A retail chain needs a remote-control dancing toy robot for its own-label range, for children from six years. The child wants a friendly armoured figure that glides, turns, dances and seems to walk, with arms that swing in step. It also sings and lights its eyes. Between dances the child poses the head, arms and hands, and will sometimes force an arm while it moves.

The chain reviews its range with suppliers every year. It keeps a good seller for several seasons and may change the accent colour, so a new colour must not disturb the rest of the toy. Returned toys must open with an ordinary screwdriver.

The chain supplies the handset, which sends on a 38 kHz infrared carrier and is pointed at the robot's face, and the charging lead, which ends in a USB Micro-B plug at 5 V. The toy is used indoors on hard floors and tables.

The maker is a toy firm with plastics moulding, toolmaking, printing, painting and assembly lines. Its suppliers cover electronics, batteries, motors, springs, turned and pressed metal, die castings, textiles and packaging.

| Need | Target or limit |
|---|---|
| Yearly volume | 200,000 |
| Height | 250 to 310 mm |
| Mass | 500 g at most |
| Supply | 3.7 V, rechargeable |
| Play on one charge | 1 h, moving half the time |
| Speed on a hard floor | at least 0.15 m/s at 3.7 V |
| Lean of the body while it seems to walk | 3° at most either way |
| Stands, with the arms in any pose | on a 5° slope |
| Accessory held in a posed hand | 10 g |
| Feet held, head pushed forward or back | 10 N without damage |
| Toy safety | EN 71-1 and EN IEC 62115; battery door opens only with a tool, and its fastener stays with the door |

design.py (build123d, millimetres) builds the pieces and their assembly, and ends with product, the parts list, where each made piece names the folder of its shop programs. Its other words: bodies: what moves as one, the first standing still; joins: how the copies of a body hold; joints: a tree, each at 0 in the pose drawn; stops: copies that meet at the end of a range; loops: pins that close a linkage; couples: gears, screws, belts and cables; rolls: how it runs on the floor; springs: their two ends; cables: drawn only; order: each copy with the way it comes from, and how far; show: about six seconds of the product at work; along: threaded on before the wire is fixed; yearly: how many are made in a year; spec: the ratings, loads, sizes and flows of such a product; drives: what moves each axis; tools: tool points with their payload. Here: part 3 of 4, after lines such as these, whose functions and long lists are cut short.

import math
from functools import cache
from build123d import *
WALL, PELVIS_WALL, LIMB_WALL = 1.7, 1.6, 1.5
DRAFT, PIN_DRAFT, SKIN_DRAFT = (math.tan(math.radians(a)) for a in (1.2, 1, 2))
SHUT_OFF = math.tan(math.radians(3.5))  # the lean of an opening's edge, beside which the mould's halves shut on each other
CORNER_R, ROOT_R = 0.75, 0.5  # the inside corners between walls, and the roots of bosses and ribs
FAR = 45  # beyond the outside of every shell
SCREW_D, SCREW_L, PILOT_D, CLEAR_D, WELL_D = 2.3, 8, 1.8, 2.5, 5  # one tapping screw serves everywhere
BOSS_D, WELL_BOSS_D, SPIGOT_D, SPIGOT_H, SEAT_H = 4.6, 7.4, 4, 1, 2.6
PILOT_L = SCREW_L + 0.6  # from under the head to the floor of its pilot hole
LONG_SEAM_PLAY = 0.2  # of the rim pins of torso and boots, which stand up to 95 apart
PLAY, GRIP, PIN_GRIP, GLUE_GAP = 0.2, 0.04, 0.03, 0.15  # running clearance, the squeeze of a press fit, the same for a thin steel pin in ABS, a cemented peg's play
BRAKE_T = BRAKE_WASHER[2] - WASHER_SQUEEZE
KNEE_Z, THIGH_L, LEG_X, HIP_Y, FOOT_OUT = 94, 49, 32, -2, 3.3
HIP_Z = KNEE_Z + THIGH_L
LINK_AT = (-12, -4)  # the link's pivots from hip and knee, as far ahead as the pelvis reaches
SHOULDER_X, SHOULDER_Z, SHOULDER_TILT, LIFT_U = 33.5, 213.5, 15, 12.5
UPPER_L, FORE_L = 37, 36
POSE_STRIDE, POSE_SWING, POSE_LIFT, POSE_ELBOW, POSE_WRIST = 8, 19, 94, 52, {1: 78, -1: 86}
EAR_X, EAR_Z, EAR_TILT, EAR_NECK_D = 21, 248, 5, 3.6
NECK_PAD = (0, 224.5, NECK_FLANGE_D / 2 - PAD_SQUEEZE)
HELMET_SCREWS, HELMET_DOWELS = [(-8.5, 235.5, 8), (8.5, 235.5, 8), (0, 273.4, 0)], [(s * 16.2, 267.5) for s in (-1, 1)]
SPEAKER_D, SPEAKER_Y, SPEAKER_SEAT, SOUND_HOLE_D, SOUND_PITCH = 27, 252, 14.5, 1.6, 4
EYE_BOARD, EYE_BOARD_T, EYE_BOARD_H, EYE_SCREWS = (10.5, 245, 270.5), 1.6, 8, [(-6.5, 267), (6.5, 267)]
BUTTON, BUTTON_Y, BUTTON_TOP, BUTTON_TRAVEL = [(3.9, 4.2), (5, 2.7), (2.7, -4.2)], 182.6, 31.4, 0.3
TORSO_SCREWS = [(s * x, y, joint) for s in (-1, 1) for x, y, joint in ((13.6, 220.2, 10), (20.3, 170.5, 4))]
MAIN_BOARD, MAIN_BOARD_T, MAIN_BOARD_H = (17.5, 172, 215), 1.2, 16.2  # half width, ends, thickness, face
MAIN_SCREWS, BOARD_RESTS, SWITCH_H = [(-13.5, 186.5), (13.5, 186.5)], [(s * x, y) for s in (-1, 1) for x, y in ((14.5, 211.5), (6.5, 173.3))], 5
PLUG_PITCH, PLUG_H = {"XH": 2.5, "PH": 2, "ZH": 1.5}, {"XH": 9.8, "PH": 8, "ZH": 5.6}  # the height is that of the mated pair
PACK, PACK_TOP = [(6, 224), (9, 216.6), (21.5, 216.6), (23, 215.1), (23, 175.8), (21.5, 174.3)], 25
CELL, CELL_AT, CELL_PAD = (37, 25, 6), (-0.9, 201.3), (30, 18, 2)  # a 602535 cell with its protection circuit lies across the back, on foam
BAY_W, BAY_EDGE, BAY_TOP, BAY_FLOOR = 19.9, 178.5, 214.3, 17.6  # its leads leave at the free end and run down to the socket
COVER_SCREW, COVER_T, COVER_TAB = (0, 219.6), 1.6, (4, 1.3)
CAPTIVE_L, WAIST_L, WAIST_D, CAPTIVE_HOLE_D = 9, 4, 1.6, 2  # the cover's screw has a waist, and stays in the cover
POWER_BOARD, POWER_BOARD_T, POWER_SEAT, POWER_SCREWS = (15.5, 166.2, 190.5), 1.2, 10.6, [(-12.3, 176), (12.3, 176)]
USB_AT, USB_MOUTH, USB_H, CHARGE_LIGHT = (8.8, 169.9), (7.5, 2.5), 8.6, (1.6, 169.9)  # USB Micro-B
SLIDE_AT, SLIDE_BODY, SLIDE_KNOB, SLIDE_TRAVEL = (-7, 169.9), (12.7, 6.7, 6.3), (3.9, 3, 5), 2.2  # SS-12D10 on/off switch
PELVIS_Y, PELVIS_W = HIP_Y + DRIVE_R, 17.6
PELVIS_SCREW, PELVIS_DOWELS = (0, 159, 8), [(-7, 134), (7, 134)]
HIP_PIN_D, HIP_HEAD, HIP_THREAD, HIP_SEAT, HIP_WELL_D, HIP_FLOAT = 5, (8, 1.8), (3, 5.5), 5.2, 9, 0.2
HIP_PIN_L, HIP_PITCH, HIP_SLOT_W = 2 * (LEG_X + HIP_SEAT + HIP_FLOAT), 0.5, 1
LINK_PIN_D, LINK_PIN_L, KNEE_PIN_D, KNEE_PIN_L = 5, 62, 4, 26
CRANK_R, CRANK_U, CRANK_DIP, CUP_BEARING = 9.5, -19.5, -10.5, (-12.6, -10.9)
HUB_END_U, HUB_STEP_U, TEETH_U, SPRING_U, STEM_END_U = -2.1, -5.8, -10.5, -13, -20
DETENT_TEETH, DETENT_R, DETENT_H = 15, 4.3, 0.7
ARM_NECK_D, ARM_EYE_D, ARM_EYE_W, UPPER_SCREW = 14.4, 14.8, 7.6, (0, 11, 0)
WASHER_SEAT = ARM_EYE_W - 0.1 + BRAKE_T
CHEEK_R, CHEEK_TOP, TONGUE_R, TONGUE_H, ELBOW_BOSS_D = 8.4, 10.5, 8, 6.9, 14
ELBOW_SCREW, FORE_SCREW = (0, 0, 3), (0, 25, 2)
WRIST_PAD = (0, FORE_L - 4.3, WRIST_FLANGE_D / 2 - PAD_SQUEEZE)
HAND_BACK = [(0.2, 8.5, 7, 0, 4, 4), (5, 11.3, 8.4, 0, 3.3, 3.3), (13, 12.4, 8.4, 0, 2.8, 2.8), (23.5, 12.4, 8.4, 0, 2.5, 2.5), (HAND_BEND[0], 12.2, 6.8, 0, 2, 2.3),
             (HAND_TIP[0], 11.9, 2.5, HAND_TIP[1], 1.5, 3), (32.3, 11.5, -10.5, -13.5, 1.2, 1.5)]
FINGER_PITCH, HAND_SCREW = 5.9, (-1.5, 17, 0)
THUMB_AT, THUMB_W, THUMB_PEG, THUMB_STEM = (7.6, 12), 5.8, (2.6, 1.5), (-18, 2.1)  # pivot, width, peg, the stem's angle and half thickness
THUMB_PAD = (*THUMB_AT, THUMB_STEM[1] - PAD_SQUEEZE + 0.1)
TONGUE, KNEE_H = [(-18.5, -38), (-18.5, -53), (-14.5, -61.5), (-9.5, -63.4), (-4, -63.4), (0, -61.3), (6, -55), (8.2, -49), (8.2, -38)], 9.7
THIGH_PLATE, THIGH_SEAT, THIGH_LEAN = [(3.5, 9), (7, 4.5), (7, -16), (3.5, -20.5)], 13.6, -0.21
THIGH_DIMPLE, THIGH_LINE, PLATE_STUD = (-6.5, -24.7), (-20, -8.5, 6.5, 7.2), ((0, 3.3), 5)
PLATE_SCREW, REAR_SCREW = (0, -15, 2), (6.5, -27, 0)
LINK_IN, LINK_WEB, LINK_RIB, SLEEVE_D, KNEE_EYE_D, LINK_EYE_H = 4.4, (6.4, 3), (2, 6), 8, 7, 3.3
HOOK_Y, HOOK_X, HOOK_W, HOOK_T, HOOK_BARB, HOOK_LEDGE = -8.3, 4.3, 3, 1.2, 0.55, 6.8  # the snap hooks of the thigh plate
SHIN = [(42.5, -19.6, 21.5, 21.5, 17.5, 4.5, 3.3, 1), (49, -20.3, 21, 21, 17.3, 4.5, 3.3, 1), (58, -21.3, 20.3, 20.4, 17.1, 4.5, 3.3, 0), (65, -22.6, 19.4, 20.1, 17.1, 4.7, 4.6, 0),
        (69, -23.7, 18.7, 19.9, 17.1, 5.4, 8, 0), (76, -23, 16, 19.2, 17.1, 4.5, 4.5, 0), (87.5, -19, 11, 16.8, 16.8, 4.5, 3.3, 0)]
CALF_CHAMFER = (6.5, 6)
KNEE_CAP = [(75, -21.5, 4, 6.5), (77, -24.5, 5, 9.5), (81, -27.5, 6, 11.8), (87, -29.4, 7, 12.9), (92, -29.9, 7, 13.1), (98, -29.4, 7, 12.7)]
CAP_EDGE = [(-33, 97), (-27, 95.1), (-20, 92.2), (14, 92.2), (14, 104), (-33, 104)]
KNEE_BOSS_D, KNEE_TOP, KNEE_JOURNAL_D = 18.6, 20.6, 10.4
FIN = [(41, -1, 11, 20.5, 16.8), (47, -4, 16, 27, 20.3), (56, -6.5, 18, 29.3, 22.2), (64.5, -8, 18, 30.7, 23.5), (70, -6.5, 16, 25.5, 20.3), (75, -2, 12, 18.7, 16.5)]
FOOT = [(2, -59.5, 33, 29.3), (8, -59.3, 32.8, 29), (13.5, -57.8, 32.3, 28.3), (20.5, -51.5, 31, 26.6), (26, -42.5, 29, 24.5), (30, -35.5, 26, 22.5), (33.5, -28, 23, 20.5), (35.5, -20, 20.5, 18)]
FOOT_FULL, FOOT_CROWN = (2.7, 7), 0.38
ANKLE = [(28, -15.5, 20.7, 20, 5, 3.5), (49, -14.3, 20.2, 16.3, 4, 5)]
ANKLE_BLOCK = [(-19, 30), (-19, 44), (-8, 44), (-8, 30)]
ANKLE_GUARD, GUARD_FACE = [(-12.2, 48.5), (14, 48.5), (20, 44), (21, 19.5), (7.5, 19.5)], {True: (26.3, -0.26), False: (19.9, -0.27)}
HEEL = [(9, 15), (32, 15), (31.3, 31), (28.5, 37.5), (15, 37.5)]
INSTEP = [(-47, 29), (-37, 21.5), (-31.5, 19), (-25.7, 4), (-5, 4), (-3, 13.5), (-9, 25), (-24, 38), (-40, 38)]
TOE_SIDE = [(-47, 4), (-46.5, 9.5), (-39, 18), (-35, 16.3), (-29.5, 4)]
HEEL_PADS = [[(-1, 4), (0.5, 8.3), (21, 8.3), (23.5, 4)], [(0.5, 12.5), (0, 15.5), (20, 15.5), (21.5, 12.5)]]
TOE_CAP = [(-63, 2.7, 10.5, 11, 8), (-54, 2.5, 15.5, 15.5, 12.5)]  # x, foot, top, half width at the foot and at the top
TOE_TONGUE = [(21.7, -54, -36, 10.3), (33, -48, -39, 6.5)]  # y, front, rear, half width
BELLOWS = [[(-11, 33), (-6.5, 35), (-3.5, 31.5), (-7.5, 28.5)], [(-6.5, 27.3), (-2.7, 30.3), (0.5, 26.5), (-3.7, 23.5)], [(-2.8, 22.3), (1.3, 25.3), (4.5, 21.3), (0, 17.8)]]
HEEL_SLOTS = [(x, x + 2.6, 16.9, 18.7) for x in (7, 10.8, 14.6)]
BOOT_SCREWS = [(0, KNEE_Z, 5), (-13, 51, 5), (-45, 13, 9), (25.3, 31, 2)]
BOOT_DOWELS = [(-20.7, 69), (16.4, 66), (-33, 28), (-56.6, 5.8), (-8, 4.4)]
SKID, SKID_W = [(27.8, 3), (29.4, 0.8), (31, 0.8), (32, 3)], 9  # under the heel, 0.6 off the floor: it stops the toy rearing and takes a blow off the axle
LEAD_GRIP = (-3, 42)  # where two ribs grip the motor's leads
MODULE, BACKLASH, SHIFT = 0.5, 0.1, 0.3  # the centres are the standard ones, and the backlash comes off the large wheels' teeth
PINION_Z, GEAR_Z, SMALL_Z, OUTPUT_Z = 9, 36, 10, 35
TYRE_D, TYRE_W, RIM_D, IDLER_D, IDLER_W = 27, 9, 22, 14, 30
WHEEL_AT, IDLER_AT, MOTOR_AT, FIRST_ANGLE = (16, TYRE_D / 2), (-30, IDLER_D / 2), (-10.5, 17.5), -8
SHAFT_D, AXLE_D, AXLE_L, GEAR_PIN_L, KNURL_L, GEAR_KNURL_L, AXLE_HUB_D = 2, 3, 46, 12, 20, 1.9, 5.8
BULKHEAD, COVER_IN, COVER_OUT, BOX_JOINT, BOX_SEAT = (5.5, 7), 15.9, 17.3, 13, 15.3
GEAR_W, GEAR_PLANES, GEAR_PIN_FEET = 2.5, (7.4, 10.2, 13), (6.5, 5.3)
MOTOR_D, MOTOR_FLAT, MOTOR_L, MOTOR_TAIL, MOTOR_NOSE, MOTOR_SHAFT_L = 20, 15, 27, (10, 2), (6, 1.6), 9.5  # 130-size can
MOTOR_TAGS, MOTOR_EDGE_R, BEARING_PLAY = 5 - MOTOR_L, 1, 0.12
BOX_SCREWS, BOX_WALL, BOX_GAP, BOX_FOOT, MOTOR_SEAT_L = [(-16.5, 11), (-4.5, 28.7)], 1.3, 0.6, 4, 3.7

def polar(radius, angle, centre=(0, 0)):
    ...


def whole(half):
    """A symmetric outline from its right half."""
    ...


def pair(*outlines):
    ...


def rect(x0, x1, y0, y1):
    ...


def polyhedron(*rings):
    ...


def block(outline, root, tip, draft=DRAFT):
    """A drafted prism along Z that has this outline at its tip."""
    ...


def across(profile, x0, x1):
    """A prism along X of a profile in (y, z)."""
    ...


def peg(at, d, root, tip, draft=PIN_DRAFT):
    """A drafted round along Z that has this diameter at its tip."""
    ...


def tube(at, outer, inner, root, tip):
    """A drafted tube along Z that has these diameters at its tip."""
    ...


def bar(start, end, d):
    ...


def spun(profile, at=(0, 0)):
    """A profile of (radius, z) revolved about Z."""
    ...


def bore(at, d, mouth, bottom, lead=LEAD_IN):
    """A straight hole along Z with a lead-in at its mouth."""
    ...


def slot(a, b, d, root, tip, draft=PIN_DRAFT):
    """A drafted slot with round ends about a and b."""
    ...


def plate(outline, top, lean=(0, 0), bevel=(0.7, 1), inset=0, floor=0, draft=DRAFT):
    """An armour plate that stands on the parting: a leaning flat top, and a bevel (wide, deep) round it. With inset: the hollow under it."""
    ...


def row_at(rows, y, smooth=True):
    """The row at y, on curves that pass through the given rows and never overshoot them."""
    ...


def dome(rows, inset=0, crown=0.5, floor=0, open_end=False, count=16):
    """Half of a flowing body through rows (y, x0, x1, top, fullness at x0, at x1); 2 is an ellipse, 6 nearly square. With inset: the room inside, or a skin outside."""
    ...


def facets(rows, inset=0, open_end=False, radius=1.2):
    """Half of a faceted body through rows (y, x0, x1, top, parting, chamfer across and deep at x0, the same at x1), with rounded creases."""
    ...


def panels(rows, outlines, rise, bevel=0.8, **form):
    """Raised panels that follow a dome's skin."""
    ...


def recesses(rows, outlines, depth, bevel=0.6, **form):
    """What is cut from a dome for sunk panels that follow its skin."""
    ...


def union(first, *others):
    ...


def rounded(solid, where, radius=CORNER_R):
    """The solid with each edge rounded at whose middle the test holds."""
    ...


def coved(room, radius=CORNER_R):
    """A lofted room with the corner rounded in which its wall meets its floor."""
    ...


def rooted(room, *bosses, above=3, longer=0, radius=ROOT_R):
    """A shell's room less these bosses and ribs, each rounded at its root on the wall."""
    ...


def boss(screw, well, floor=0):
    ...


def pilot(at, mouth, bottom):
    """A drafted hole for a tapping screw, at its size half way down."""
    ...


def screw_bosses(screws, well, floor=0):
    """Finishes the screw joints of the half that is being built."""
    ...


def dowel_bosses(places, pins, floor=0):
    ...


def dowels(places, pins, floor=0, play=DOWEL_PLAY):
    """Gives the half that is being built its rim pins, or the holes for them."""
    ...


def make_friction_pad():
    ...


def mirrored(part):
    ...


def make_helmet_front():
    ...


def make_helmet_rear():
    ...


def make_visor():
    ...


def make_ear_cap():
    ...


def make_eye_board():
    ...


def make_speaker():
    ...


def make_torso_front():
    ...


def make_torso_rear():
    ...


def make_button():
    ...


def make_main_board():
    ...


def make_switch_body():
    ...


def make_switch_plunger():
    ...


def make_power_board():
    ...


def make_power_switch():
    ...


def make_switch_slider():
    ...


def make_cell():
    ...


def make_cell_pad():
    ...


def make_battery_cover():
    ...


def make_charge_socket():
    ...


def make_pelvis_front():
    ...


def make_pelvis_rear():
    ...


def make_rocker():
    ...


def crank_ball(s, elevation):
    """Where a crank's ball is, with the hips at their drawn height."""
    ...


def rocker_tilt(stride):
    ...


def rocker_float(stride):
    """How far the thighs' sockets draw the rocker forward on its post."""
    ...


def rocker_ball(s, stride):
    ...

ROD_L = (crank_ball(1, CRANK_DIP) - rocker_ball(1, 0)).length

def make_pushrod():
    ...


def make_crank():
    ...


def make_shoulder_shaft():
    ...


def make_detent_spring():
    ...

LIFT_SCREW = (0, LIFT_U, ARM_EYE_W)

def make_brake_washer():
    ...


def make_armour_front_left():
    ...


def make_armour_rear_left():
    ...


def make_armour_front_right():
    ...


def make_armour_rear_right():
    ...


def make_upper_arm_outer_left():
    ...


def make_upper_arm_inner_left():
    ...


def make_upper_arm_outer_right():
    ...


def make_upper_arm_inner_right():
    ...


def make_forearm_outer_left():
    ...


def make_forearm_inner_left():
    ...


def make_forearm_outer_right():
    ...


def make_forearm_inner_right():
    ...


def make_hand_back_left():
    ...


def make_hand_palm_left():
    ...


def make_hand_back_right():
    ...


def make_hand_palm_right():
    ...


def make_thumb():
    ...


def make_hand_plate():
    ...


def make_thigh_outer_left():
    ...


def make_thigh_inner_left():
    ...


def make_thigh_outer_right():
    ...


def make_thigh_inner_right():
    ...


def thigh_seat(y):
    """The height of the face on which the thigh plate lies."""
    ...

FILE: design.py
def make_thigh_plate():
    lean = (0, THIGH_LEAN)
    wells = [((0, 0), HIP_WELL_D, HIP_SEAT), (PLATE_SCREW[:2], WELL_D, SEAT_H - PLATE_SCREW[2])]
    with BuildPart() as cover:
        add(plate(whole(THIGH_PLATE), THIGH_SEAT + 1.9, lean, (0.8, 0.9), floor=5))
        add([plate(whole([(2, 8), (4.5, 5.5), (4.5, 0.5), (2, -2)]), thigh_seat(3) + 2.8, lean, (0.8, 0.8), floor=5), plate(rect(-4, 4, -12, -3.5), thigh_seat(-7.75) + 2.6, lean, (0.6, 0.6), floor=5),
             *(plate(rect(-4.2, 4.2, y - 0.9, y + 0.9), thigh_seat(y) + 2.7, lean, (0.4, 0.6), floor=5) for y in (-13.7, -16, -18.3))])
        add(peg(*PLATE_STUD, thigh_seat(3) + 1, thigh_seat(3) + 3.6, 0.15))
        add(across([(y, thigh_seat(y) + 0.02) for y in (-30, 20)] + [(20, 0), (-30, 0)], -20, 20), mode=Mode.SUBTRACT)
        for at, d, bottom in wells:  # hollow spigots locate it in the two wells
            seat = thigh_seat(at[1])
            well = d + 2 * PIN_DRAFT * (seat - 2 - bottom)
            add(peg(at, well - PLAY, seat + 1, seat - 2).cut(peg(at, well - 2.4, seat - 4, seat + 2)))
        root, catch = thigh_seat(HOOK_Y) + 1, HOOK_LEDGE - 0.1  # two hooks snap under the end of the thigh's sleeve
        hook = [(HOOK_X - HOOK_T - 0.15, root), (HOOK_X, root), (HOOK_X, catch), (HOOK_X + HOOK_BARB, catch - 0.15), (HOOK_X + HOOK_BARB - 0.03, catch - 0.5), (HOOK_X - 0.4, catch - 2),
                (HOOK_X - HOOK_T, catch - 2)]
        add([polyhedron(*([(x, HOOK_Y + side * (HOOK_W / 2 - PIN_DRAFT * (root - z)), z) for x, z in outline] for side in (-1, 1))) for outline in pair(hook)])
    return cover.part


def make_thigh_link():
    top, foot, reach = (0, 0), (0, -THIGH_L), LEG_X - PELVIS_W - LINK_IN - 0.2
    with BuildPart() as link:  # its sleeve, on +Z, comes out through the thigh's slot, where it is seen and held as the leg goes on
        add([block(rect(-w / 2, w / 2, -THIGH_L, 0), 0, t / 2) for w, t in (LINK_WEB, LINK_RIB)])
        add([peg(top, SLEEVE_D + 0.1, 0, LINK_EYE_H), peg(foot, KNEE_EYE_D, 0, LINK_EYE_H)])
        mirror(about=Plane.XY)
        add(peg(top, SLEEVE_D - 0.04, LINK_EYE_H - 0.1, reach, PIN_DRAFT / 2))
        add([bore(top, LINK_PIN_D + BEARING_PLAY, reach, -FAR, 0.7), peg(top, LINK_PIN_D + BEARING_PLAY + 0.02, reach + 1, 1.5), bore(foot, KNEE_PIN_D - GRIP, LINK_EYE_H, -FAR, 0.3)], mode=Mode.SUBTRACT)
    return link.part


def hip_pin_profile(thread_d):
    r, (head, high), end = HIP_PIN_D / 2, HIP_HEAD, -HIP_PIN_L - HIP_THREAD[1]
    return [(0, end), (thread_d / 2 - 0.3, end), (thread_d / 2, end + 0.3), (thread_d / 2, -HIP_PIN_L), (r - 0.3, -HIP_PIN_L), (r, 0.5 - HIP_PIN_L), (r, 0),
            (head / 2, 0), (head / 2, high - 0.4), (head / 2 - 0.4, high), (0, high)]


def make_hip_pin():
    with BuildPart() as pin:  # a driver in the head's slot holds it while the nut is run on
        with BuildSketch(Plane.XZ):
            Polygon(*hip_pin_profile(HIP_THREAD[0]), align=None)
        revolve(axis=Axis.Z)
        add(block(rect(-HIP_HEAD[0], HIP_HEAD[0], -HIP_SLOT_W / 2, HIP_SLOT_W / 2), HIP_HEAD[1] + 1, HIP_HEAD[1] / 2, 0), mode=Mode.SUBTRACT)
    return pin.part


def make_hip_nut():
    with BuildPart() as nut:  # ISO 10511 M3
        with BuildSketch():
            RegularPolygon(5.5 / 2, 6, major_radius=False)
        extrude(amount=2.4)
        add(spun([(0, 2), (2.6, 2), (2.6, 3.6), (2.2, 4), (0, 4)]))
        Hole(HIP_THREAD[0] / 2)
    return nut.part


# ================================================================ boot
def seam(outer, y=0):
    """How far the boot's parting has stepped aside at this height."""
    return (FOOT_OUT if outer else -FOOT_OUT) * row_at(SHIN, y, False)[-1]


def foot_rows(outer):
    return [(y, x0, x1, half + seam(outer), *FOOT_FULL) for y, x0, x1, half in FOOT]


def below_seam(outer, by=0):
    (y0, y1), z = (SHIN[1][0], SHIN[2][0]), seam(outer)
    return across([(-20, z + by), (y0, z + by), (y1, by), (130, by), (130, -FAR), (-20, -FAR)], -90, 70)


def boot_skin(outer, inset=0):
    z, knee = seam(outer), KNEE_BOSS_D / 2 - inset
    foot = dome(foot_rows(outer), inset, FOOT_CROWN, z, count=18)
    top, cap = KNEE_TOP - 1.3 * inset, dome([(*r, 2.7, 4) for r in KNEE_CAP], inset, crown=0.55, open_end=True, count=10)
    shin = facets([(y, x0, x1, out if outer else inn, z * step, a, d, *CALF_CHAMFER) for y, x0, x1, out, inn, a, d, step in SHIN], inset, radius=2)
    heel = plate(HEEL, 21.3 + z, (0, -0.3), (3, 4), inset, z)
    if inset == LIMB_WALL:
        foot, shin, heel = coved(foot), coved(shin), rounded(heel, lambda p: p.Z > z and p.Y > HEEL[2][1] + 2)
    return union(foot, shin,
                 facets([(y, x0, x1, half + z, z, a, a, b, b) for y, x0, x1, half, a, b in ANKLE], inset),
                 plate(ANKLE_BLOCK, 11.7 + z, inset=inset, floor=z), plate(ANKLE_GUARD, GUARD_FACE[outer][0], (0, GUARD_FACE[outer][1]), (1.2, 1.5), inset, z), heel,
                 cap if inset else cap.cut(block(CAP_EDGE, KNEE_H + 6, -1)),
                 dome([(y, x0, x1, out if outer else inn, 3.3, 3.3) for y, x0, x1, out, inn in FIN], inset, floor=8, count=12),
                 spun([(0, KNEE_H - inset), (knee, KNEE_H - inset), (knee - 0.2, top - 2.5), (knee - 1.8, top), (0, top)], (0, KNEE_Z)),
                 *([block(rect(-4, 4, SHIN[-1][0] - 4, SHIN[-1][0] + 0.7), 5, SHIN[-1][3] - inset - 0.2)] if inset else []))  # the knee's hollow opens into the shin's


def boot_openings(outer):
    """The way in for the thigh's tongue, the sole's notches for tyre and idler, and the notch that grips the leads."""
    z, floor = seam(outer), FOOT[0][0] + LIMB_WALL + 0.4
    notches = [(at[0], math.sqrt((d / 2) ** 2 - (d / 2 - floor) ** 2) + 0.6, w / 2 + gap) for at, d, w, gap in ((WHEEL_AT, TYRE_D, TYRE_W, 1), (IDLER_AT, IDLER_D, IDLER_W, 0.3))]
    return [block([(-19.5, 79), (8.9, 79), (8.9, 86), (13, 92), (13, 110), (-19.5, 110)], -1, KNEE_H + PLAY, SHUT_OFF),
            *(block(rect(x - long, x + long, -1, floor + 0.5), z - 1, z + wide, SHUT_OFF) for x, long, wide in notches),
            block(rect(LEAD_GRIP[0] - 1.1, LEAD_GRIP[0] + 1.1, LEAD_GRIP[1] - 2, LEAD_GRIP[1] + 2), z - 1, z + 0.42, 0)]

@cache
def boot_half(outer):
    z, rows, knee = seam(outer), foot_rows(outer), (0, KNEE_Z)
    form, pin = dict(crown=FOOT_CROWN, floor=z), (LINK_AT[0], KNEE_Z + LINK_AT[1])
    floors = [seam(outer, s[1]) for s in BOOT_SCREWS]
    wheel_boss, idler_boss, motor_boss = z + COVER_OUT + 0.3, z + IDLER_W / 2 + 0.4, z + MOTOR_L - MOTOR_TAIL[1] - BULKHEAD[0] + PLAY
    with BuildPart() as half:
        add(boot_skin(outer))
        add(panels(rows, [INSTEP, TOE_SIDE, *HEEL_PADS], 1.4, 0.8, **form))
        toe = [[[(x, foot, z), (x, foot + 0.3, z + wide), (x, top, z + narrow), (x, top + 0.5, z)] for x, foot, top, wide, narrow in TOE_CAP],
               [[(x0 - 0.4, y, z), (x0, y + 0.3, z + half), (x1, y + 0.3, z + half), (x1 + 0.4, y, z)] for y, x0, x1, half in TOE_TONGUE]]
        add([dome(rows, -1.8, **form) & Solid.make_loft([Wire.make_polygon(ring) for ring in rings], ruled=True) for rings in toe])
        add(recesses(rows, BELLOWS + [rect(*r) for r in HEEL_SLOTS], 0.5, 0.3, **form), mode=Mode.SUBTRACT)
        add([peg(pin, 6.6, KNEE_H, KNEE_PIN_L / 2 + 1.3), block(SKID, z, z + SKID_W, PIN_DRAFT)])
        knee_boss, shin_boss, toe_boss, heel_boss = (boss(s, not outer, f) for s, f in zip(BOOT_SCREWS, floors))
        inside = [b for at in BOOT_DOWELS for b in dowel_bosses([at], outer, seam(outer, at[1]))]
        inside += [knee_boss, heel_boss, peg(pin, 7, FAR, KNEE_H),
                   block(rect(LEAD_GRIP[0] - 3, LEAD_GRIP[0] + 3, LEAD_GRIP[1] - 0.6, LEAD_GRIP[1] + 0.6), FAR, z - 1, PIN_DRAFT),
                   block(rect(MOTOR_AT[0] - 0.7, MOTOR_AT[0] + 0.7, MOTOR_AT[1] - 5.5, MOTOR_AT[1] + 5.5), FAR, z + MOTOR_L - BULKHEAD[0] + 0.1, PIN_DRAFT)]
        if not outer:  # the heel's well is joined to the wall
            x, y, _ = BOOT_SCREWS[-1]
            inside.append(block(rect(x - 1, FAR, y - 2.5, FAR), FAR, z - 1))
        hubs = [peg(WHEEL_AT, AXLE_HUB_D, FAR, wheel_boss), block(rect(WHEEL_AT[0] - 0.6, WHEEL_AT[0] + 0.6, 0, WHEEL_AT[1]), FAR, wheel_boss + 0.3, PIN_DRAFT),
                slot(IDLER_AT, (IDLER_AT[0], 3), AXLE_HUB_D, FAR, idler_boss), tube(MOTOR_AT, MOTOR_TAIL[0] + 3, MOTOR_TAIL[0] + PLAY, FAR, motor_boss)]
        room = rooted(boot_skin(outer, LIMB_WALL), *hubs, toe_boss, shin_boss, above=7, longer=5)
        add(room.cut(*inside), mode=Mode.SUBTRACT)
        add(boot_openings(outer), mode=Mode.SUBTRACT)
        r, tip = KNEE_JOURNAL_D / 2, KNEE_H - LIMB_WALL - 0.6
        journal = spun([(0, tip), (r - 0.4, tip), (r, tip + 0.4), (r + 0.03, KNEE_H), (r + 0.2, KNEE_TOP - 1), (0, KNEE_TOP - 1)], knee)
        add([journal.cut(peg(knee, KNEE_JOURNAL_D - 2.6, 0, KNEE_TOP)), peg(knee, BOSS_D, KNEE_H + 1, BOOT_SCREWS[0][2])] if outer else [journal, peg(knee, WELL_BOSS_D, KNEE_H + 1, 0)])
        for s, f in zip(BOOT_SCREWS, floors):
            screw_bosses([s], not outer, f)
        for at in BOOT_DOWELS:
            dowels([at], outer, seam(outer, at[1]), LONG_SEAM_PLAY)
        add([bore(at, AXLE_D + BEARING_PLAY, mouth, z + AXLE_L / 2 + 0.2) for at, mouth in ((WHEEL_AT, wheel_boss), (IDLER_AT, idler_boss))], mode=Mode.SUBTRACT)
        add([bore(pin, KNEE_PIN_D + BEARING_PLAY, KNEE_H + PLAY, KNEE_PIN_L / 2 + 0.2, 0.4), bore(MOTOR_AT, MOTOR_TAIL[0], motor_boss, motor_boss + 0.8, 0.6)], mode=Mode.SUBTRACT)
        dish = [spun([(0, KNEE_TOP - 0.4), (6, KNEE_TOP - 0.4), (6.6, KNEE_TOP + 0.2), (0, KNEE_TOP + 0.2)], knee)]
        if outer:
            dish.append(slot(polar(4.3, -40, knee), polar(4.3, 140, knee), 2.2, KNEE_TOP + 1, KNEE_TOP - 0.85, 0.3))
        add(dish, mode=Mode.SUBTRACT)
    return half.part


def make_boot_outer_left():
    return boot_half(True)


def make_boot_inner_left():
    return mirrored(boot_half(False))


def make_boot_outer_right():
    return mirrored(boot_half(True))


def make_boot_inner_right():
    return boot_half(False)


# ================================================================ foot drive: X rearward, Y up, Z across the boot
def centres(small, large):
    return MODULE * (small + large) / 2


def bearing_to(a, b):
    return math.degrees(math.atan2(b[1] - a[1], b[0] - a[0]))


FIRST_AT = polar(centres(PINION_Z, GEAR_Z), FIRST_ANGLE, MOTOR_AT)
SPAN, SECOND_R, OUTPUT_R = math.dist(FIRST_AT, WHEEL_AT), centres(SMALL_Z, GEAR_Z), centres(SMALL_Z, OUTPUT_Z)
SECOND_AT = polar(SECOND_R, bearing_to(FIRST_AT, WHEEL_AT) + math.degrees(math.acos((SPAN**2 + SECOND_R**2 - OUTPUT_R**2) / (2 * SPAN * SECOND_R))), FIRST_AT)
GEAR_R, WHEEL_FACE = MODULE * (GEAR_Z / 2 + 1 - SHIFT), TYRE_W / 2 + 0.3


def gear(teeth, z0, z1):
    """A 20 degree involute spur gear with a tooth on +X; pinions are shifted out and wheels in."""
    shift, pitch, pressure = SHIFT if teeth < 17 else -SHIFT, MODULE * teeth / 2, math.radians(20)
    base, root, tip = pitch * math.cos(pressure), pitch - MODULE * (1.25 - shift), pitch + MODULE * (1 + shift)
    involute = lambda a: math.tan(a) - a
    half = lambda r: math.degrees((math.pi / 2 + 2 * shift * math.tan(pressure) - BACKLASH / MODULE * (shift < 0)) / teeth + involute(pressure) - involute(math.acos(min(base / r, 1))))
    radii, edges = (max(base, root), (max(base, root) + tip) / 2, tip), []
    for k in range(teeth):
        at = lambda r, side, n=k: (*polar(r, 360 * n / teeth + side * half(r)), z0)
        edges += [Edge.make_three_point_arc(*(at(r, side) for r in radii)) for side in (-1, 1)]
        edges += [Edge.make_line(at(tip, -1), at(tip, 1)), Edge.make_line(at(root, 1), at(root, -1, k + 1))]
        if root < base:
            edges += [Edge.make_line(at(root, side), at(base, side)) for side in (-1, 1)]
    return Solid.extrude(Face(Wire(edges)), (0, 0, z1 - z0))


def make_pinion():
    with BuildPart() as pinion:
        add(gear(PINION_Z, GEAR_PLANES[2] - 2, COVER_IN - 0.3))
        add(peg((0, 0), SHAFT_D - GRIP, FAR, 0, 0), mode=Mode.SUBTRACT)
    return pinion.part


def make_compound_gear():
    step = GEAR_PLANES[1] - GEAR_PLANES[0]
    with BuildPart() as wheel:  # z = 0 is the near face of the large wheel
        add([gear(GEAR_Z, 0, GEAR_W), gear(SMALL_Z, -step, 0)])
        add([peg((0, 0), SHAFT_D + BEARING_PLAY, FAR, -FAR, 0), tube((0, 0), 13.5, 5, GEAR_W + 1, 1.4)], mode=Mode.SUBTRACT)
    return wheel.part


def make_output_gear():
    z = GEAR_PLANES[0]
    with BuildPart() as wheel:
        add([gear(OUTPUT_Z, z, z + GEAR_W), peg((0, 0), AXLE_HUB_D, z, WHEEL_FACE, 0)])  # the wheel is pressed on until it meets this hub
        add([bore((0, 0), AXLE_D - GRIP, z + GEAR_W, 0, 0.3), tube((0, 0), 13.5, AXLE_HUB_D + 0.4, z + GEAR_W + 1, z + 1.4)], mode=Mode.SUBTRACT)
    return wheel.part


def gear_chamber(by, root, tip, corner=0):
    """The room round the gears, grown by a wall, or with the corner of its floor rounded; it is open to the sole under the output gear."""
    rounds = [peg(at, 2 * (r + BOX_GAP + by), root, tip) for at, r in ((FIRST_AT, GEAR_R), (SECOND_AT, GEAR_R), (WHEEL_AT, GEAR_R - 0.2), (MOTOR_AT, 3.4))]
    return union(*(rounded(r, lambda p: abs(p.Z - tip) < 0.1, corner) if corner else r for r in rounds))


def under_sole(parting):
    return block(rect(-40, 40, -20, BOX_FOOT), FAR, parting - 1)


def gear_mouth(by, root, tip):
    return block(rect(WHEEL_AT[0] - 4 - by, WHEEL_AT[0] + 4 + by, 0, 8), root, tip)


def motor_can(by, root, tip, draft):
    return peg(MOTOR_AT, MOTOR_D + 2 * by, root, tip, draft) & block(rect(-40, 40, MOTOR_AT[1] - MOTOR_FLAT / 2 - by, MOTOR_AT[1] + MOTOR_FLAT / 2 + by), root, tip, draft)


def make_gearbox_case():
    (z0, z1), mouth = BULKHEAD, -4
    with BuildPart() as case:
        add([gear_chamber(BOX_WALL, z0, BOX_JOINT), motor_can(BOX_WALL + 0.2, z1, mouth, PIN_DRAFT)])
        add([slot(at, polar(5, bearing_to(at, to), at), BOSS_D, z0, BOX_JOINT) for at, to in zip(BOX_SCREWS, (MOTOR_AT, FIRST_AT))])
        add([gear_chamber(0, FAR, z1, CORNER_R), gear_mouth(0, FAR, z1), motor_can(0.1, mouth - 1, z0 - MOTOR_SEAT_L, PIN_DRAFT), under_sole(z0)], mode=Mode.SUBTRACT)
        add(rounded(motor_can(-GRIP / 2, mouth, z0, 0), lambda p: p.Z > z0 - 0.1), mode=Mode.SUBTRACT)  # the can is pressed into the end of its sleeve
        add([peg(FIRST_AT, 4.2, z1 - 0.5, GEAR_PLANES[1] - 0.15), peg(SECOND_AT, 4.2, z1 - 0.5, GEAR_PLANES[0] - 0.15)])
        add([peg(MOTOR_AT, MOTOR_NOSE[0] + 0.1, FAR, 0, 0), bore(WHEEL_AT, AXLE_HUB_D + BEARING_PLAY, z1, 0, 0.3), *(peg(at, SHAFT_D - PIN_GRIP, FAR, foot, 0) for at, foot in zip((FIRST_AT, SECOND_AT), GEAR_PIN_FEET)),
             *(pilot(at, BOX_JOINT, BOX_SEAT - PILOT_L) for at in BOX_SCREWS)], mode=Mode.SUBTRACT)
    return case.part


def make_gearbox_cover():
    with BuildPart() as cover:
        add([gear_chamber(BOX_WALL, BOX_JOINT, COVER_OUT), peg(MOTOR_AT, MOTOR_TAIL[0] - 0.05, COVER_IN, MOTOR_L - BULKHEAD[0])])
        add([slot(at, polar(5, bearing_to(at, to), at), BOSS_D, BOX_JOINT, BOX_SEAT) for at, to in zip(BOX_SCREWS, (MOTOR_AT, FIRST_AT))])
        add([gear_chamber(0, 0, COVER_IN), gear_mouth(0, 0, COVER_IN), peg(MOTOR_AT, 6.6, COVER_IN - 1, COVER_OUT + 2.6), under_sole(BOX_JOINT)], mode=Mode.SUBTRACT)
        add([peg(SECOND_AT, 3.9, COVER_IN + 0.5, GEAR_PLANES[1] + GEAR_W + 0.15), peg(WHEEL_AT, AXLE_D + 2.2, COVER_IN + 0.5, GEAR_PLANES[2] + 0.2)])
        add([bore(WHEEL_AT, AXLE_D + BEARING_PLAY, COVER_OUT, 0, 0.3), *(peg(at, SHAFT_D + 0.1, FAR, 0, 0) for at in (FIRST_AT, SECOND_AT)), *(peg(at, CLEAR_D, FAR, 0, 0) for at in BOX_SCREWS)], mode=Mode.SUBTRACT)
    return cover.part


def make_motor_can():
    with BuildPart() as can:  # its front face is z = 0
        with BuildSketch():
            Circle(MOTOR_D / 2)
            Rectangle(MOTOR_D + 1, MOTOR_FLAT, mode=Mode.INTERSECT)
        extrude(amount=MOTOR_TAIL[1] - MOTOR_L)
        fillet(can.edges().group_by(Axis.Z)[-1], MOTOR_EDGE_R)
        add([peg((0, 0), MOTOR_TAIL[0], 0, -MOTOR_L, 0), peg((0, 0), MOTOR_NOSE[0], 0, MOTOR_NOSE[1], 0)])
        add([block(rect(x - 0.75, x + 0.75, MOTOR_FLAT / 2 - 1, MOTOR_FLAT / 2 + 2), MOTOR_TAGS, MOTOR_TAGS - 0.4, 0) for x in (-3, 3)])
        add(peg((0, 0), SHAFT_D + 0.04, 5, 1 - MOTOR_L, 0), mode=Mode.SUBTRACT)
    return can.part


def make_motor_shaft():
    with BuildPart() as shaft:
        add(peg((0, 0), SHAFT_D, MOTOR_SHAFT_L, 1.1 - MOTOR_L, 0))
    return shaft.part


def make_motor_capacitor():
    with BuildPart() as capacitor:  # a disc on two leads, soldered across the motor's tags
        add([peg((0, 4.3), 4.5, -0.3, 1.7, 0), *(bar((x, -0.8, 0.25), (x / 3, 3.6, 0.25), 0.5) for x in (-3, 3))])
    return capacitor.part


def make_wheel():
    r, w, hole, hub = RIM_D / 2, TYRE_W / 2, (AXLE_D - PIN_GRIP) / 2, AXLE_HUB_D / 2
    with BuildPart() as wheel:
        with BuildSketch(Plane.XZ):
            Polygon((hole, -2), (hub, -2), (hub + 0.15, w - 1.3), (r - 1.6, w - 1.3), (r - 1.4, -w), (r - 0.5, -w), (r - 0.15, 0.4 - w), (r, w - 0.6), (r + 1, w - 0.6), (r + 1, WHEEL_FACE),
                    (hole + 0.3, WHEEL_FACE), (hole, WHEEL_FACE - 0.3), align=None)
        revolve(axis=Axis.Z)
    return wheel.part


def make_tyre():
    with BuildPart() as tyre:  # stretched over the rim
        with BuildSketch(Plane.XY.offset(-TYRE_W / 2)):
            Circle(TYRE_D / 2)
            Circle(RIM_D / 2 - 0.4, mode=Mode.SUBTRACT)
        extrude(amount=TYRE_W - 0.6)
        chamfer(tyre.edges().filter_by(GeomType.CIRCLE).group_by(SortBy.RADIUS)[-1], 0.5)
    return tyre.part


def make_idler():
    r, w, hole, hub = IDLER_D / 2, IDLER_W / 2, (AXLE_D - PIN_GRIP) / 2, AXLE_HUB_D / 2
    with BuildPart() as roller:
        with BuildSketch(Plane.XZ):
            Polygon((hole, 0), (r, 0), (r - 0.15, w - 0.5), (r - 0.65, w), (r - 1.3, w), (r - 1.5, 0.8), (hub, 0.8), (hub - 0.1, 6), (hole + 0.3, 6), (hole, 5.7), align=None)
        revolve(axis=Axis.Z)
        mirror(about=Plane.XY)
    return roller.part


# ================================================================ pins and screws
def pin_profile(d, length):
    return [(0, 0), (0.4 * d, 0), (d / 2, d / 10), (d / 2, length - d / 10), (0.4 * d, length), (0, length)]


def steel_pin(d, length):
    with BuildPart() as pin:
        with BuildSketch(Plane.XZ):
            Polygon(*pin_profile(d, length), align=None)
        revolve(axis=Axis.Z)
    return pin.part


def make_axle():
    return steel_pin(AXLE_D, AXLE_L)  # knurled in the middle


def make_gear_pin():
    return steel_pin(SHAFT_D, GEAR_PIN_L)  # knurled at its foot


def make_link_pin():
    return steel_pin(LINK_PIN_D, LINK_PIN_L)  # knurled where it lies in the pelvis's left flank


def make_knee_pin():
    return steel_pin(KNEE_PIN_D, KNEE_PIN_L)


def make_washer():
    with BuildPart() as washer:
        Cylinder(3.5, 0.5, align=(Align.CENTER, Align.CENTER, Align.MIN))
        Hole(1.6)
    return washer.part


def tapping_screw(length, shank):
    with BuildPart() as screw:
        with BuildSketch(Plane.XZ):
            Polygon((0, -length), (0.25, -length), (SCREW_D / 2, 1.84 - length), *shank, (2.2, 0), (2.2, 1.1), (1.45, 1.9), (0, 1.9), align=None)
        revolve(axis=Axis.Z)
        add([block(rect(-a, a, -b, b), 3, 0.8, 0) for a, b in ((1.1, 0.25), (0.25, 1.1))], mode=Mode.SUBTRACT)
    return screw.part


def make_screw():
    return tapping_screw(SCREW_L, [(SCREW_D / 2, 0)])


def make_captive_screw():
    return tapping_screw(CAPTIVE_L, [(SCREW_D / 2, -WAIST_L), (WAIST_D / 2, -WAIST_L), (WAIST_D / 2, 0)])


SIDES, SIDE_NAME = (1, -1), {1: "left", -1: "right"}
BODY = Pos(0, 0, THIGH_L * (math.cos(math.radians(POSE_STRIDE)) - 1))
FRONT, REAR, ACROSS = BODY * Plane.XZ.location, BODY * Plane((0, 0, 0), (-1, 0, 0), (0, 1, 0)).location, Plane.YZ.location
OUTWARD = Plane((0, 0, 0), (0, -1, 0), (1, 0, 0)).location
OVER_X = Rot(180, 0, 0)


def spot(place, x=0, y=0, z=0):
    return (place * Pos(x, y, z)).position


def way(place, x=0, y=0, z=0):
    return spot(place, x, y, z) - place.position


def on_side(s, place, symmetric=Pos()):
    """A place of the left side, or its twin on the right, where the piece is mirrored in Z or turned over."""
    twin = lambda v: Vector(-v.X, v.Y, v.Z)
    return place if s > 0 else Plane(twin(place.position), twin(way(place, x=1)), -twin(way(place, z=1))).location * symmetric


def facing(place, sign):
    """The frame of a half whose outside is on the given side of the parting."""
    return place if sign > 0 else place * Plane((0, 0, 0), (-1, 0, 0), (0, 0, -1)).location


def screw_place(place, screw, sign=1, floor=0):
    return place * Pos(screw[0], screw[1], sign * (floor - screw[2] + SEAT_H)) * (Pos() if sign > 0 else OVER_X)


def meshing(phase, teeth, at, other_teeth, other_at):
    line = bearing_to(at, other_at)
    return line + 180 + 180 / other_teeth - (phase - line) * teeth / other_teeth


def crank_elevation(s, stride):
    low, high = CRANK_DIP - 40, CRANK_DIP + 40
    for _ in range(40):
        middle = (low + high) / 2
        low, high = (middle, high) if (crank_ball(s, middle) - rocker_ball(s, stride)).length < ROD_L else (low, middle)
    return low


TILT, FLOAT = rocker_tilt(POSE_STRIDE), rocker_float(POSE_STRIDE)
PELVIS = {True: Pos(0, PELVIS_Y, 0) * FRONT, False: Pos(0, PELVIS_Y, 0) * REAR}
ROCKER_AT = PELVIS[True] * Pos(0, HIP_Z, FLOAT) * Rot(0, 0, TILT)
EYES = FRONT * Pos(0, 0, EYE_BOARD_H - EYE_BOARD_T)
MAIN = FRONT * Pos(0, 0, MAIN_BOARD_H - MAIN_BOARD_T)
SWITCH = FRONT * Pos(0, BUTTON_Y, MAIN_BOARD_H)
POWER = REAR * Pos(0, 0, POWER_SEAT - POWER_BOARD_T)
SLIDE = REAR * Pos(*SLIDE_AT, POWER_SEAT)
HIPS = BODY * Pos(0, HIP_Y, HIP_Z) * ACROSS
FIRST_PHASE = meshing(0, PINION_Z, MOTOR_AT, GEAR_Z, FIRST_AT)
SECOND_PHASE = meshing(FIRST_PHASE, SMALL_Z, FIRST_AT, GEAR_Z, SECOND_AT)
OUTPUT_PHASE = meshing(SECOND_PHASE, SMALL_Z, SECOND_AT, OUTPUT_Z, WHEEL_AT)
THIGHS, LINKS, BOOTS, DRIVES, MOTORS, RODS, CRANKS, SHAFTS, ARMOURS, UPPERS, FORES, HANDS, THUMBS = ({} for _ in range(13))
for s in SIDES:
    THIGHS[s] = BODY * Pos(s * LEG_X, HIP_Y, HIP_Z) * Rot(-s * POSE_STRIDE, 0, 0) * ACROSS
    LINKS[s] = Pos(0, *LINK_AT) * THIGHS[s]
    BOOTS[s] = Pos(s * LEG_X, spot(THIGHS[s], y=-THIGH_L).Y, 0) * ACROSS
    DRIVES[s] = Pos(s * FOOT_OUT, 0, 0) * BOOTS[s]
    MOTORS[s] = DRIVES[s] * Pos(*MOTOR_AT, BULKHEAD[0])

    elevation = crank_elevation(s, POSE_STRIDE)
    shoulder = BODY * Pos(SHOULDER_X, 0, SHOULDER_Z) * Rot(0, -SHOULDER_TILT, 0)
    # the detent and the shaft's square head together let the arm stand at every 6 degrees to its crank
    pitch = 360 / DETENT_TEETH
    offset = round((POSE_SWING - elevation) / (pitch / 4)) * pitch / 4
    clocked = next(a for a in range(0, 360, 90) if (offset + a) % pitch == pitch / 2)
    swung = shoulder * Rot(-elevation - offset, 0, 0)
    upper = swung * Pos(LIFT_U, 0, 0) * Rot(0, -POSE_LIFT, 0) * OUTWARD
    fore = upper * Pos(0, UPPER_L, 0) * Rot(0, 0, -POSE_ELBOW)
    hand = fore * Pos(0, FORE_L, 0) * Rot(0, -POSE_WRIST[s], 0)
    CRANKS[s] = on_side(s, shoulder * Rot(-elevation, 0, 0) * OUTWARD, OVER_X)
    SHAFTS[s] = on_side(s, swung * Rot(-clocked, 0, 0) * OUTWARD, OVER_X)
    ARMOURS[s] = on_side(s, swung * Plane((0, 0, 0), (0, 0, -1), (0, -1, 0)).location)
    UPPERS[s], FORES[s], HANDS[s], THUMBS[s] = (on_side(s, p) for p in (upper, fore, hand, hand * Pos(*THUMB_AT, 0) * ACROSS))

    foot = spot(BODY, *rocker_ball(s, POSE_STRIDE))
    along = (spot(CRANKS[s], CRANK_R, 0, CRANK_U) - foot).normalized()
    sideways = along.cross(way(CRANKS[s], x=1)).normalized()
    RODS[s] = Plane(foot, sideways, sideways.cross(along)).location

PADS = [facing(place * Pos(x, y, 0), sign) * Pos(0, 0, face) for s in SIDES for place, sign, (x, y, face) in ((FORES[s], -s, WRIST_PAD), (HANDS[s], s, THUMB_PAD))]
PADS.append(REAR * Pos(*NECK_PAD))

if __name__ == "__main__":
    screw, axle, compound_gear, gear_pin = make_screw(), make_axle(), make_compound_gear(), make_gear_pin()
    ear_cap, pushrod, crank, shoulder_shaft, detent_spring, washer = make_ear_cap(), make_pushrod(), make_crank(), make_shoulder_shaft(), make_detent_spring(), make_washer()
    thumb, hand_plate, thigh_plate, thigh_link = make_thumb(), make_hand_plate(), make_thigh_plate(), make_thigh_link()
    gearbox_case, gearbox_cover, pinion, output_gear = make_gearbox_case(), make_gearbox_cover(), make_pinion(), make_output_gear()
    motor_can, motor_shaft, motor_capacitor, wheel, tyre, idler = make_motor_can(), make_motor_shaft(), make_motor_capacitor(), make_wheel(), make_tyre(), make_idler()
    knee_pin, friction_pad, brake_washer = make_knee_pin(), make_friction_pad(), make_brake_washer()
    assembly = Compound(children=[
        REAR * make_torso_rear(),  # Torso rear-1
        FRONT * make_torso_front(),  # Torso front-1
        *[screw_place(REAR, at) * screw for at in TORSO_SCREWS],  # Torso screw
        FRONT * Pos(0, BUTTON_Y, 0) * make_button(),  # Button-1
        MAIN * make_main_board(),  # Main board-1
        *[MAIN * Pos(*at, 0) * OVER_X * screw for at in MAIN_SCREWS],  # Main board screw
        SWITCH * make_switch_body(),  # Tact switch-1
        SWITCH * make_switch_plunger(),  # Switch plunger-1
        REAR * Pos(*CELL_AT, BAY_FLOOR) * make_cell_pad(),  # Cell pad-1
        REAR * Pos(*CELL_AT, PACK_TOP - CELL[2]) * make_cell(),  # Cell-1
        REAR * make_battery_cover(),  # Battery cover-1
        REAR * Pos(*COVER_SCREW, PACK_TOP + COVER_T) * make_captive_screw(),  # Cover screw-1
        POWER * make_power_board(),  # Power board-1
        SLIDE * make_power_switch(),  # Power switch-1
        SLIDE * Pos(-SLIDE_TRAVEL / 2, 0, 0) * make_switch_slider(),  # Switch slider-1
        REAR * Pos(*USB_AT, POWER_SEAT) * make_charge_socket(),  # Charge socket-1
        *[POWER * Pos(*at, 0) * OVER_X * screw for at in POWER_SCREWS],  # Socket screw
        FRONT * make_helmet_front(),  # Helmet front-1
        REAR * make_helmet_rear(),  # Helmet rear-1
        *[screw_place(REAR, at) * screw for at in HELMET_SCREWS],  # Helmet screw
        FRONT * make_visor(),  # Visor-1
        *[FRONT * Pos(s * EAR_X, EAR_Z, 0) * Rot(0, 0, -s * (90 + EAR_TILT)) * ear_cap for s in SIDES],  # Ear cap
        EYES * make_eye_board(),  # Eye board-1
        *[EYES * Pos(*at, 0) * OVER_X * screw for at in EYE_SCREWS],  # Eye board screw
        REAR * Pos(0, SPEAKER_Y, SPEAKER_SEAT) * make_speaker(),  # Speaker-1
        PELVIS[True] * make_pelvis_front(),  # Pelvis front-1
        PELVIS[False] * make_pelvis_rear(),  # Pelvis rear-1
        screw_place(PELVIS[False], PELVIS_SCREW) * screw,  # Pelvis screw-1
        ROCKER_AT * make_rocker(),  # Rocker-1
        *[RODS[s] * pushrod for s in SIDES],  # Pushrod
        *[CRANKS[s] * crank for s in SIDES],  # Crank
        *[SHAFTS[s] * shoulder_shaft for s in SIDES],  # Shoulder shaft
        *[SHAFTS[s] * Pos(0, 0, STEM_END_U) * detent_spring for s in SIDES],  # Detent spring
        *[SHAFTS[s] * Pos(0, 0, STEM_END_U) * OVER_X * washer for s in SIDES],  # Detent washer
        *[SHAFTS[s] * Pos(0, 0, STEM_END_U - 0.5) * OVER_X * screw for s in SIDES],  # Detent screw
        ARMOURS[1] * make_armour_front_left(),  # Armour front left-1
        ARMOURS[1] * make_armour_rear_left(),  # Armour rear left-1
        ARMOURS[-1] * make_armour_front_right(),  # Armour front right-1
        ARMOURS[-1] * make_armour_rear_right(),  # Armour rear right-1
        *[screw_place(ARMOURS[s], LIFT_SCREW, -s) * screw for s in SIDES],  # Lift screw
        UPPERS[1] * make_upper_arm_outer_left(),  # Upper arm outer left-1
        UPPERS[1] * make_upper_arm_inner_left(),  # Upper arm inner left-1
        UPPERS[-1] * make_upper_arm_outer_right(),  # Upper arm outer right-1
        UPPERS[-1] * make_upper_arm_inner_right(),  # Upper arm inner right-1
        *[screw_place(UPPERS[s], UPPER_SCREW, -s) * screw for s in SIDES],  # Upper arm screw
        FORES[1] * make_forearm_outer_left(),  # Forearm outer left-1
        FORES[1] * make_forearm_inner_left(),  # Forearm inner left-1
        FORES[-1] * make_forearm_outer_right(),  # Forearm outer right-1
        FORES[-1] * make_forearm_inner_right(),  # Forearm inner right-1
        *[screw_place(FORES[s], ELBOW_SCREW, -s) * screw for s in SIDES],  # Elbow screw
        *[screw_place(FORES[s], FORE_SCREW, -s) * screw for s in SIDES],  # Forearm screw
        HANDS[1] * make_hand_back_left(),  # Hand back left-1
        HANDS[1] * make_hand_palm_left(),  # Hand palm left-1
        HANDS[-1] * make_hand_back_right(),  # Hand back right-1
        HANDS[-1] * make_hand_palm_right(),  # Hand palm right-1
        *[screw_place(HANDS[s], HAND_SCREW, -s) * screw for s in SIDES],  # Hand screw
        *[facing(HANDS[s], s) * Pos(0, 0, HAND_BACK[2][2]) * hand_plate for s in SIDES],  # Hand plate
        *[THUMBS[s] * thumb for s in SIDES],  # Thumb
        *[facing(ARMOURS[s], -s) * Pos(0, LIFT_U, WASHER_SEAT) * brake_washer for s in SIDES],  # Lift washer
        *[facing(FORES[s], -s) * Pos(0, 0, TONGUE_H + BRAKE_T) * brake_washer for s in SIDES],  # Elbow washer
        *[place * friction_pad for place in PADS],  # Friction pad
        THIGHS[1] * make_thigh_outer_left(),  # Thigh outer left-1
        THIGHS[1] * make_thigh_inner_left(),  # Thigh inner left-1
        THIGHS[-1] * make_thigh_outer_right(),  # Thigh outer right-1
        THIGHS[-1] * make_thigh_inner_right(),  # Thigh inner right-1
        *[screw_place(THIGHS[s], PLATE_SCREW, s) * screw for s in SIDES],  # Thigh screw
        *[screw_place(THIGHS[s], REAR_SCREW, -s) * screw for s in SIDES],  # Rear thigh screw
        *[facing(THIGHS[s], s) * thigh_plate for s in SIDES],  # Thigh plate
        *[facing(LINKS[s], -s) * Pos(0, 0, LINK_IN) * thigh_link for s in SIDES],  # Thigh link
        HIPS * Pos(0, 0, HIP_PIN_L / 2) * make_hip_pin(),  # Hip pin-1
        HIPS * OVER_X * Pos(0, 0, HIP_PIN_L / 2) * washer,  # Hip washer-1
        HIPS * OVER_X * Pos(0, 0, HIP_PIN_L / 2 + 0.5) * make_hip_nut(),  # Hip nut-1
        HIPS * Pos(*LINK_AT, -LINK_PIN_L / 2) * make_link_pin(),  # Link pin-1
        *[LINKS[s] * Pos(0, -THIGH_L, -KNEE_PIN_L / 2) * knee_pin for s in SIDES],  # Knee pin
        BOOTS[1] * make_boot_outer_left(),  # Boot outer left-1
        BOOTS[1] * make_boot_inner_left(),  # Boot inner left-1
        BOOTS[-1] * make_boot_outer_right(),  # Boot outer right-1
        BOOTS[-1] * make_boot_inner_right(),  # Boot inner right-1
        *[screw_place(BOOTS[s], at, -s, seam(False, at[1])) * screw for s in SIDES for at in BOOT_SCREWS],  # Boot screw
        *[DRIVES[s] * gearbox_case for s in SIDES],  # Gearbox case
        *[DRIVES[s] * gearbox_cover for s in SIDES],  # Gearbox cover
        *[DRIVES[s] * Pos(*at, BOX_SEAT) * screw for s in SIDES for at in BOX_SCREWS],  # Gearbox screw
        *[DRIVES[s] * Pos(*at, foot) * gear_pin for s in SIDES for at, foot in zip((FIRST_AT, SECOND_AT), GEAR_PIN_FEET)],  # Gear pin
        *[MOTORS[s] * motor_can for s in SIDES],  # Motor
        *[MOTORS[s] * motor_shaft for s in SIDES],  # Motor shaft
        *[MOTORS[s] * Pos(0, MOTOR_FLAT / 2 + 1.7, MOTOR_TAGS) * motor_capacitor for s in SIDES],  # Motor capacitor
        *[DRIVES[s] * Pos(*MOTOR_AT, 0) * pinion for s in SIDES],  # Pinion
        *[DRIVES[s] * Pos(*at, z) * Rot(0, 0, phase) * compound_gear for s in SIDES for at, z, phase in ((FIRST_AT, GEAR_PLANES[2], FIRST_PHASE), (SECOND_AT, GEAR_PLANES[1], SECOND_PHASE))],  # Compound gear
        *[DRIVES[s] * Pos(*WHEEL_AT, 0) * Rot(0, 0, OUTPUT_PHASE) * output_gear for s in SIDES],  # Output gear
        *[DRIVES[s] * Pos(*at, -AXLE_L / 2) * axle for s in SIDES for at in (WHEEL_AT, IDLER_AT)],  # Axle
        *[DRIVES[s] * Pos(*WHEEL_AT, 0) * wheel for s in SIDES],  # Wheel

        *[DRIVES[s] * Pos(*WHEEL_AT, 0) * tyre for s in SIDES],  # Tyre
        *[DRIVES[s] * Pos(*IDLER_AT, 0) * idler for s in SIDES],  # Idler
    ])


# ================================================================ the product
def copy_of(name, s, k=0, each=1):
    """The name of a copy on one side: a mirrored piece ends in its side, a shared one is counted from the left."""
    return name.format(SIDE_NAME[s]) + "-1" if "{}" in name else f"{name}-{(s < 0) * each + k + 1}"


def copies(s, *names, each=1):
    return [copy_of(name, s, k, each) for name in names for k in range(each)]


def counted(name, n):
    return [f"{name}-{k + 1}" for k in range(n)]


def made(material, finish, *names):
    names = [n for name in names for n in ([name.format(side) for side in SIDE_NAME.values()] if "{}" in name else [name])]
    return {name: {"folder": name.lower().replace(" ", "_"), "material": material, "finish": finish} for name in names}


def put(names, source=None, travel=60):
    return {"put": [names] if isinstance(names, str) else names, **({"from": source, "travel": travel} if source else {})}


def group(name, *steps):
    return {"group": name, "steps": list(steps)}


def hinge(name, on, moves, at, axis, limits=None, **more):
    return {"name": name, "type": "hinge", "on": on, "moves": moves, "at": at, "axis": axis, **({"range": list(limits)} if limits else {}), **more}


def leads(colours, *stations, d=0.9):
    """Cores side by side through stations (body, place, point, the step from core to core): 28 AWG is 0.9 across, 24 AWG 1.3."""
    runs = []
    for k, colour in enumerate(colours):
        points = [spot(place, *(Vector(at) + Vector(step) * (k - (len(colours) - 1) / 2))) for _, place, at, step in stations]
        ahead = lambda i: sum(((b - a).normalized() for a, b in zip(points[max(i - 1, 0):i + 1], points[max(i - 1, 0) + 1:i + 2])), Vector()).normalized()
        runs.append({"d": d, "finish": f"{colour} plastic", "through": [[station[0], points[i], ahead(i)] for i, station in enumerate(stations)]})
    return runs


def plug(body, board, at):
    """The stations of a lead that leaves a plug on the back of a board; its first core is on pin 1."""
    x, y, _, series = at
    return [(body, board, (x, y, z), (PLUG_PITCH[series], 0, 0)) for z in (-0.5, 2 - PLUG_H[series])]


WHITE, BLUE, FORWARD, BACKWARD, UP = "#f3f3f1 plastic", "#1d3f9c plastic", [0, -1, 0], [0, 1, 0], [0, 0, 1]
MOTOR, SLIDE_SWITCH = "DC motor 130, 3.7 V 1.5 W, 6 ohm, 8000 rpm free, 0.8 mN m at 0.29 A, knurled shaft", "slide switch SS-12D10, on/off, 30 V 3 A"
pieces = {
    **made("ABS", WHITE, "Torso rear", "Torso front", "Battery cover", "Helmet front", "Helmet rear", "Pelvis front", "Pelvis rear", "Upper arm outer {}", "Upper arm inner {}", "Forearm outer {}",
           "Forearm inner {}", "Hand back {}", "Hand palm {}", "Thumb", "Thigh outer {}", "Thigh inner {}", "Thigh link", "Boot outer {}", "Boot inner {}", "Gearbox case", "Gearbox cover", "Wheel"),
    **made("ABS", BLUE, "Button", "Ear cap", "Armour front {}", "Armour rear {}", "Hand plate", "Thigh plate"),
    **made("ABS", "black plastic", "Idler"),
    **made("PC", "#161618 plastic", "Visor"),  # smoked, and clear to infrared
    **made("TPE", "black rubber", "Tyre"),
    **made("rubber NBR", "black rubber", "Friction pad"),
    **made("foam", "black rubber", "Cell pad"),
    **made("acetal (POM)", "white plastic", "Rocker", "Pushrod", "Crank", "Pinion", "Compound gear", "Output gear"),
    **made("acetal (POM)", BLUE, "Shoulder shaft"),
    **made("cold-heading steel C10C", "nickel", "Link pin", "Gear pin", "Axle"),
    "Hip pin": {"folder": "hip_pin", "material": "cold-heading steel C10C", "finish": "nickel",
                "threads": [{"male": True, "d": HIP_THREAD[0], "pitch": HIP_PITCH, "from": [0, 0, -HIP_PIN_L - HIP_PITCH], "to": [0, 0, -HIP_PIN_L - HIP_THREAD[1]]}]},
    **made("spring steel", "steel", "Detent spring"),
    **made("FR4", "green", "Main board", "Power board", "Eye board"),
    **{f"{name} screw": {"bought": f"TAPPING {SCREW_D}x{SCREW_L}"} for name in ("Torso", "Main board", "Socket", "Helmet", "Eye board", "Pelvis", "Detent", "Lift", "Upper arm", "Elbow",
                                                                                "Forearm", "Hand", "Thigh", "Rear thigh", "Boot", "Gearbox")},
    "Cover screw": {"bought": f"captive tapping screw {SCREW_D} x {CAPTIVE_L}, waisted shank", "material": "steel", "finish": "zinc steel", "grams": 0.3,
                    "threads": [{"male": True, "d": SCREW_D, "pitch": -1, "from": [0, 0, -WAIST_L], "to": [0, 0, -CAPTIVE_L]}]},
    "Knee pin": {"bought": f"ISO2338 {KNEE_PIN_D}x{KNEE_PIN_L}"},
    "Hip nut": {"bought": "ISO10511 M3"},
    **{name: {"bought": "ISO7089 M3"} for name in ("Detent washer", "Hip washer")},
    **{name: {"bought": "flat silicone washer 8.5 x 12 x 1.5, 40 Shore A", "material": "silicone", "finish": "white rubber", "grams": 0.1} for name in ("Lift washer", "Elbow washer")},
    "Motor": {"bought": MOTOR, "material": "steel", "finish": "zinc steel", "grams": 16},
    "Motor shaft": {"bought": MOTOR, "material": "steel", "finish": "steel", "grams": 0.8},
    "Motor capacitor": {"bought": "ceramic disc capacitor 100 nF 50 V", "material": "ceramic", "finish": "#c8742a plastic", "grams": 0.1},
    "Tact switch": {"bought": "tact switch 6 x 6 x 5, 1.6 N, 12 V 50 mA", "material": "PA6", "finish": "black plastic", "grams": 0.2},
    "Switch plunger": {"bought": "tact switch 6 x 6 x 5, 1.6 N, 12 V 50 mA", "material": "PA6", "finish": "black plastic", "grams": 0.05},
    "Power switch": {"bought": SLIDE_SWITCH, "material": "PA6", "finish": "black plastic", "grams": 1.2},
    "Switch slider": {"bought": SLIDE_SWITCH, "material": "PA6", "finish": "black plastic", "grams": 0.1},
    "Cell": {"bought": "lithium polymer cell 602535, 3.7 V 500 mAh 5C, 37 long with protection circuit and thermistor", "material": "aluminium", "finish": "#2a63c8 plastic", "grams": 11},
    "Charge socket": {"bought": "USB Micro-B socket, upright, 5 V 1 A", "material": "steel", "finish": "nickel", "grams": 0.5},
    "Speaker": {"bought": "speaker 27 mm, 8 ohm 0.5 W", "material": "steel", "finish": "black plastic", "grams": 5},
}
NECK_BRAKE = f"Friction pad-{len(PADS)}"
bodies = {
    "torso": ["Torso rear-1"],
    "head": ["Helmet front-1", "Helmet rear-1", "Visor-1", "Eye board-1", "Speaker-1", *counted("Helmet screw", len(HELMET_SCREWS)), *counted("Ear cap", 2), *counted("Eye board screw", 2)],
    "button": ["Button-1", "Switch plunger-1"],
    "slider": ["Switch slider-1"],
    "rocker": ["Rocker-1"],
}
joins = [["Visor-1", "Helmet front-1", "glue"], ["Speaker-1", "Helmet rear-1", "glue"], ["Tact switch-1", "Main board-1", "solder"], [NECK_BRAKE, "Torso rear-1", "press"],
         ["Power switch-1", "Power board-1", "solder"], ["Charge socket-1", "Power board-1", "solder"], ["Cell pad-1", "Torso rear-1", "glue"], ["Link pin-1", "Pelvis front-1", "press"]]
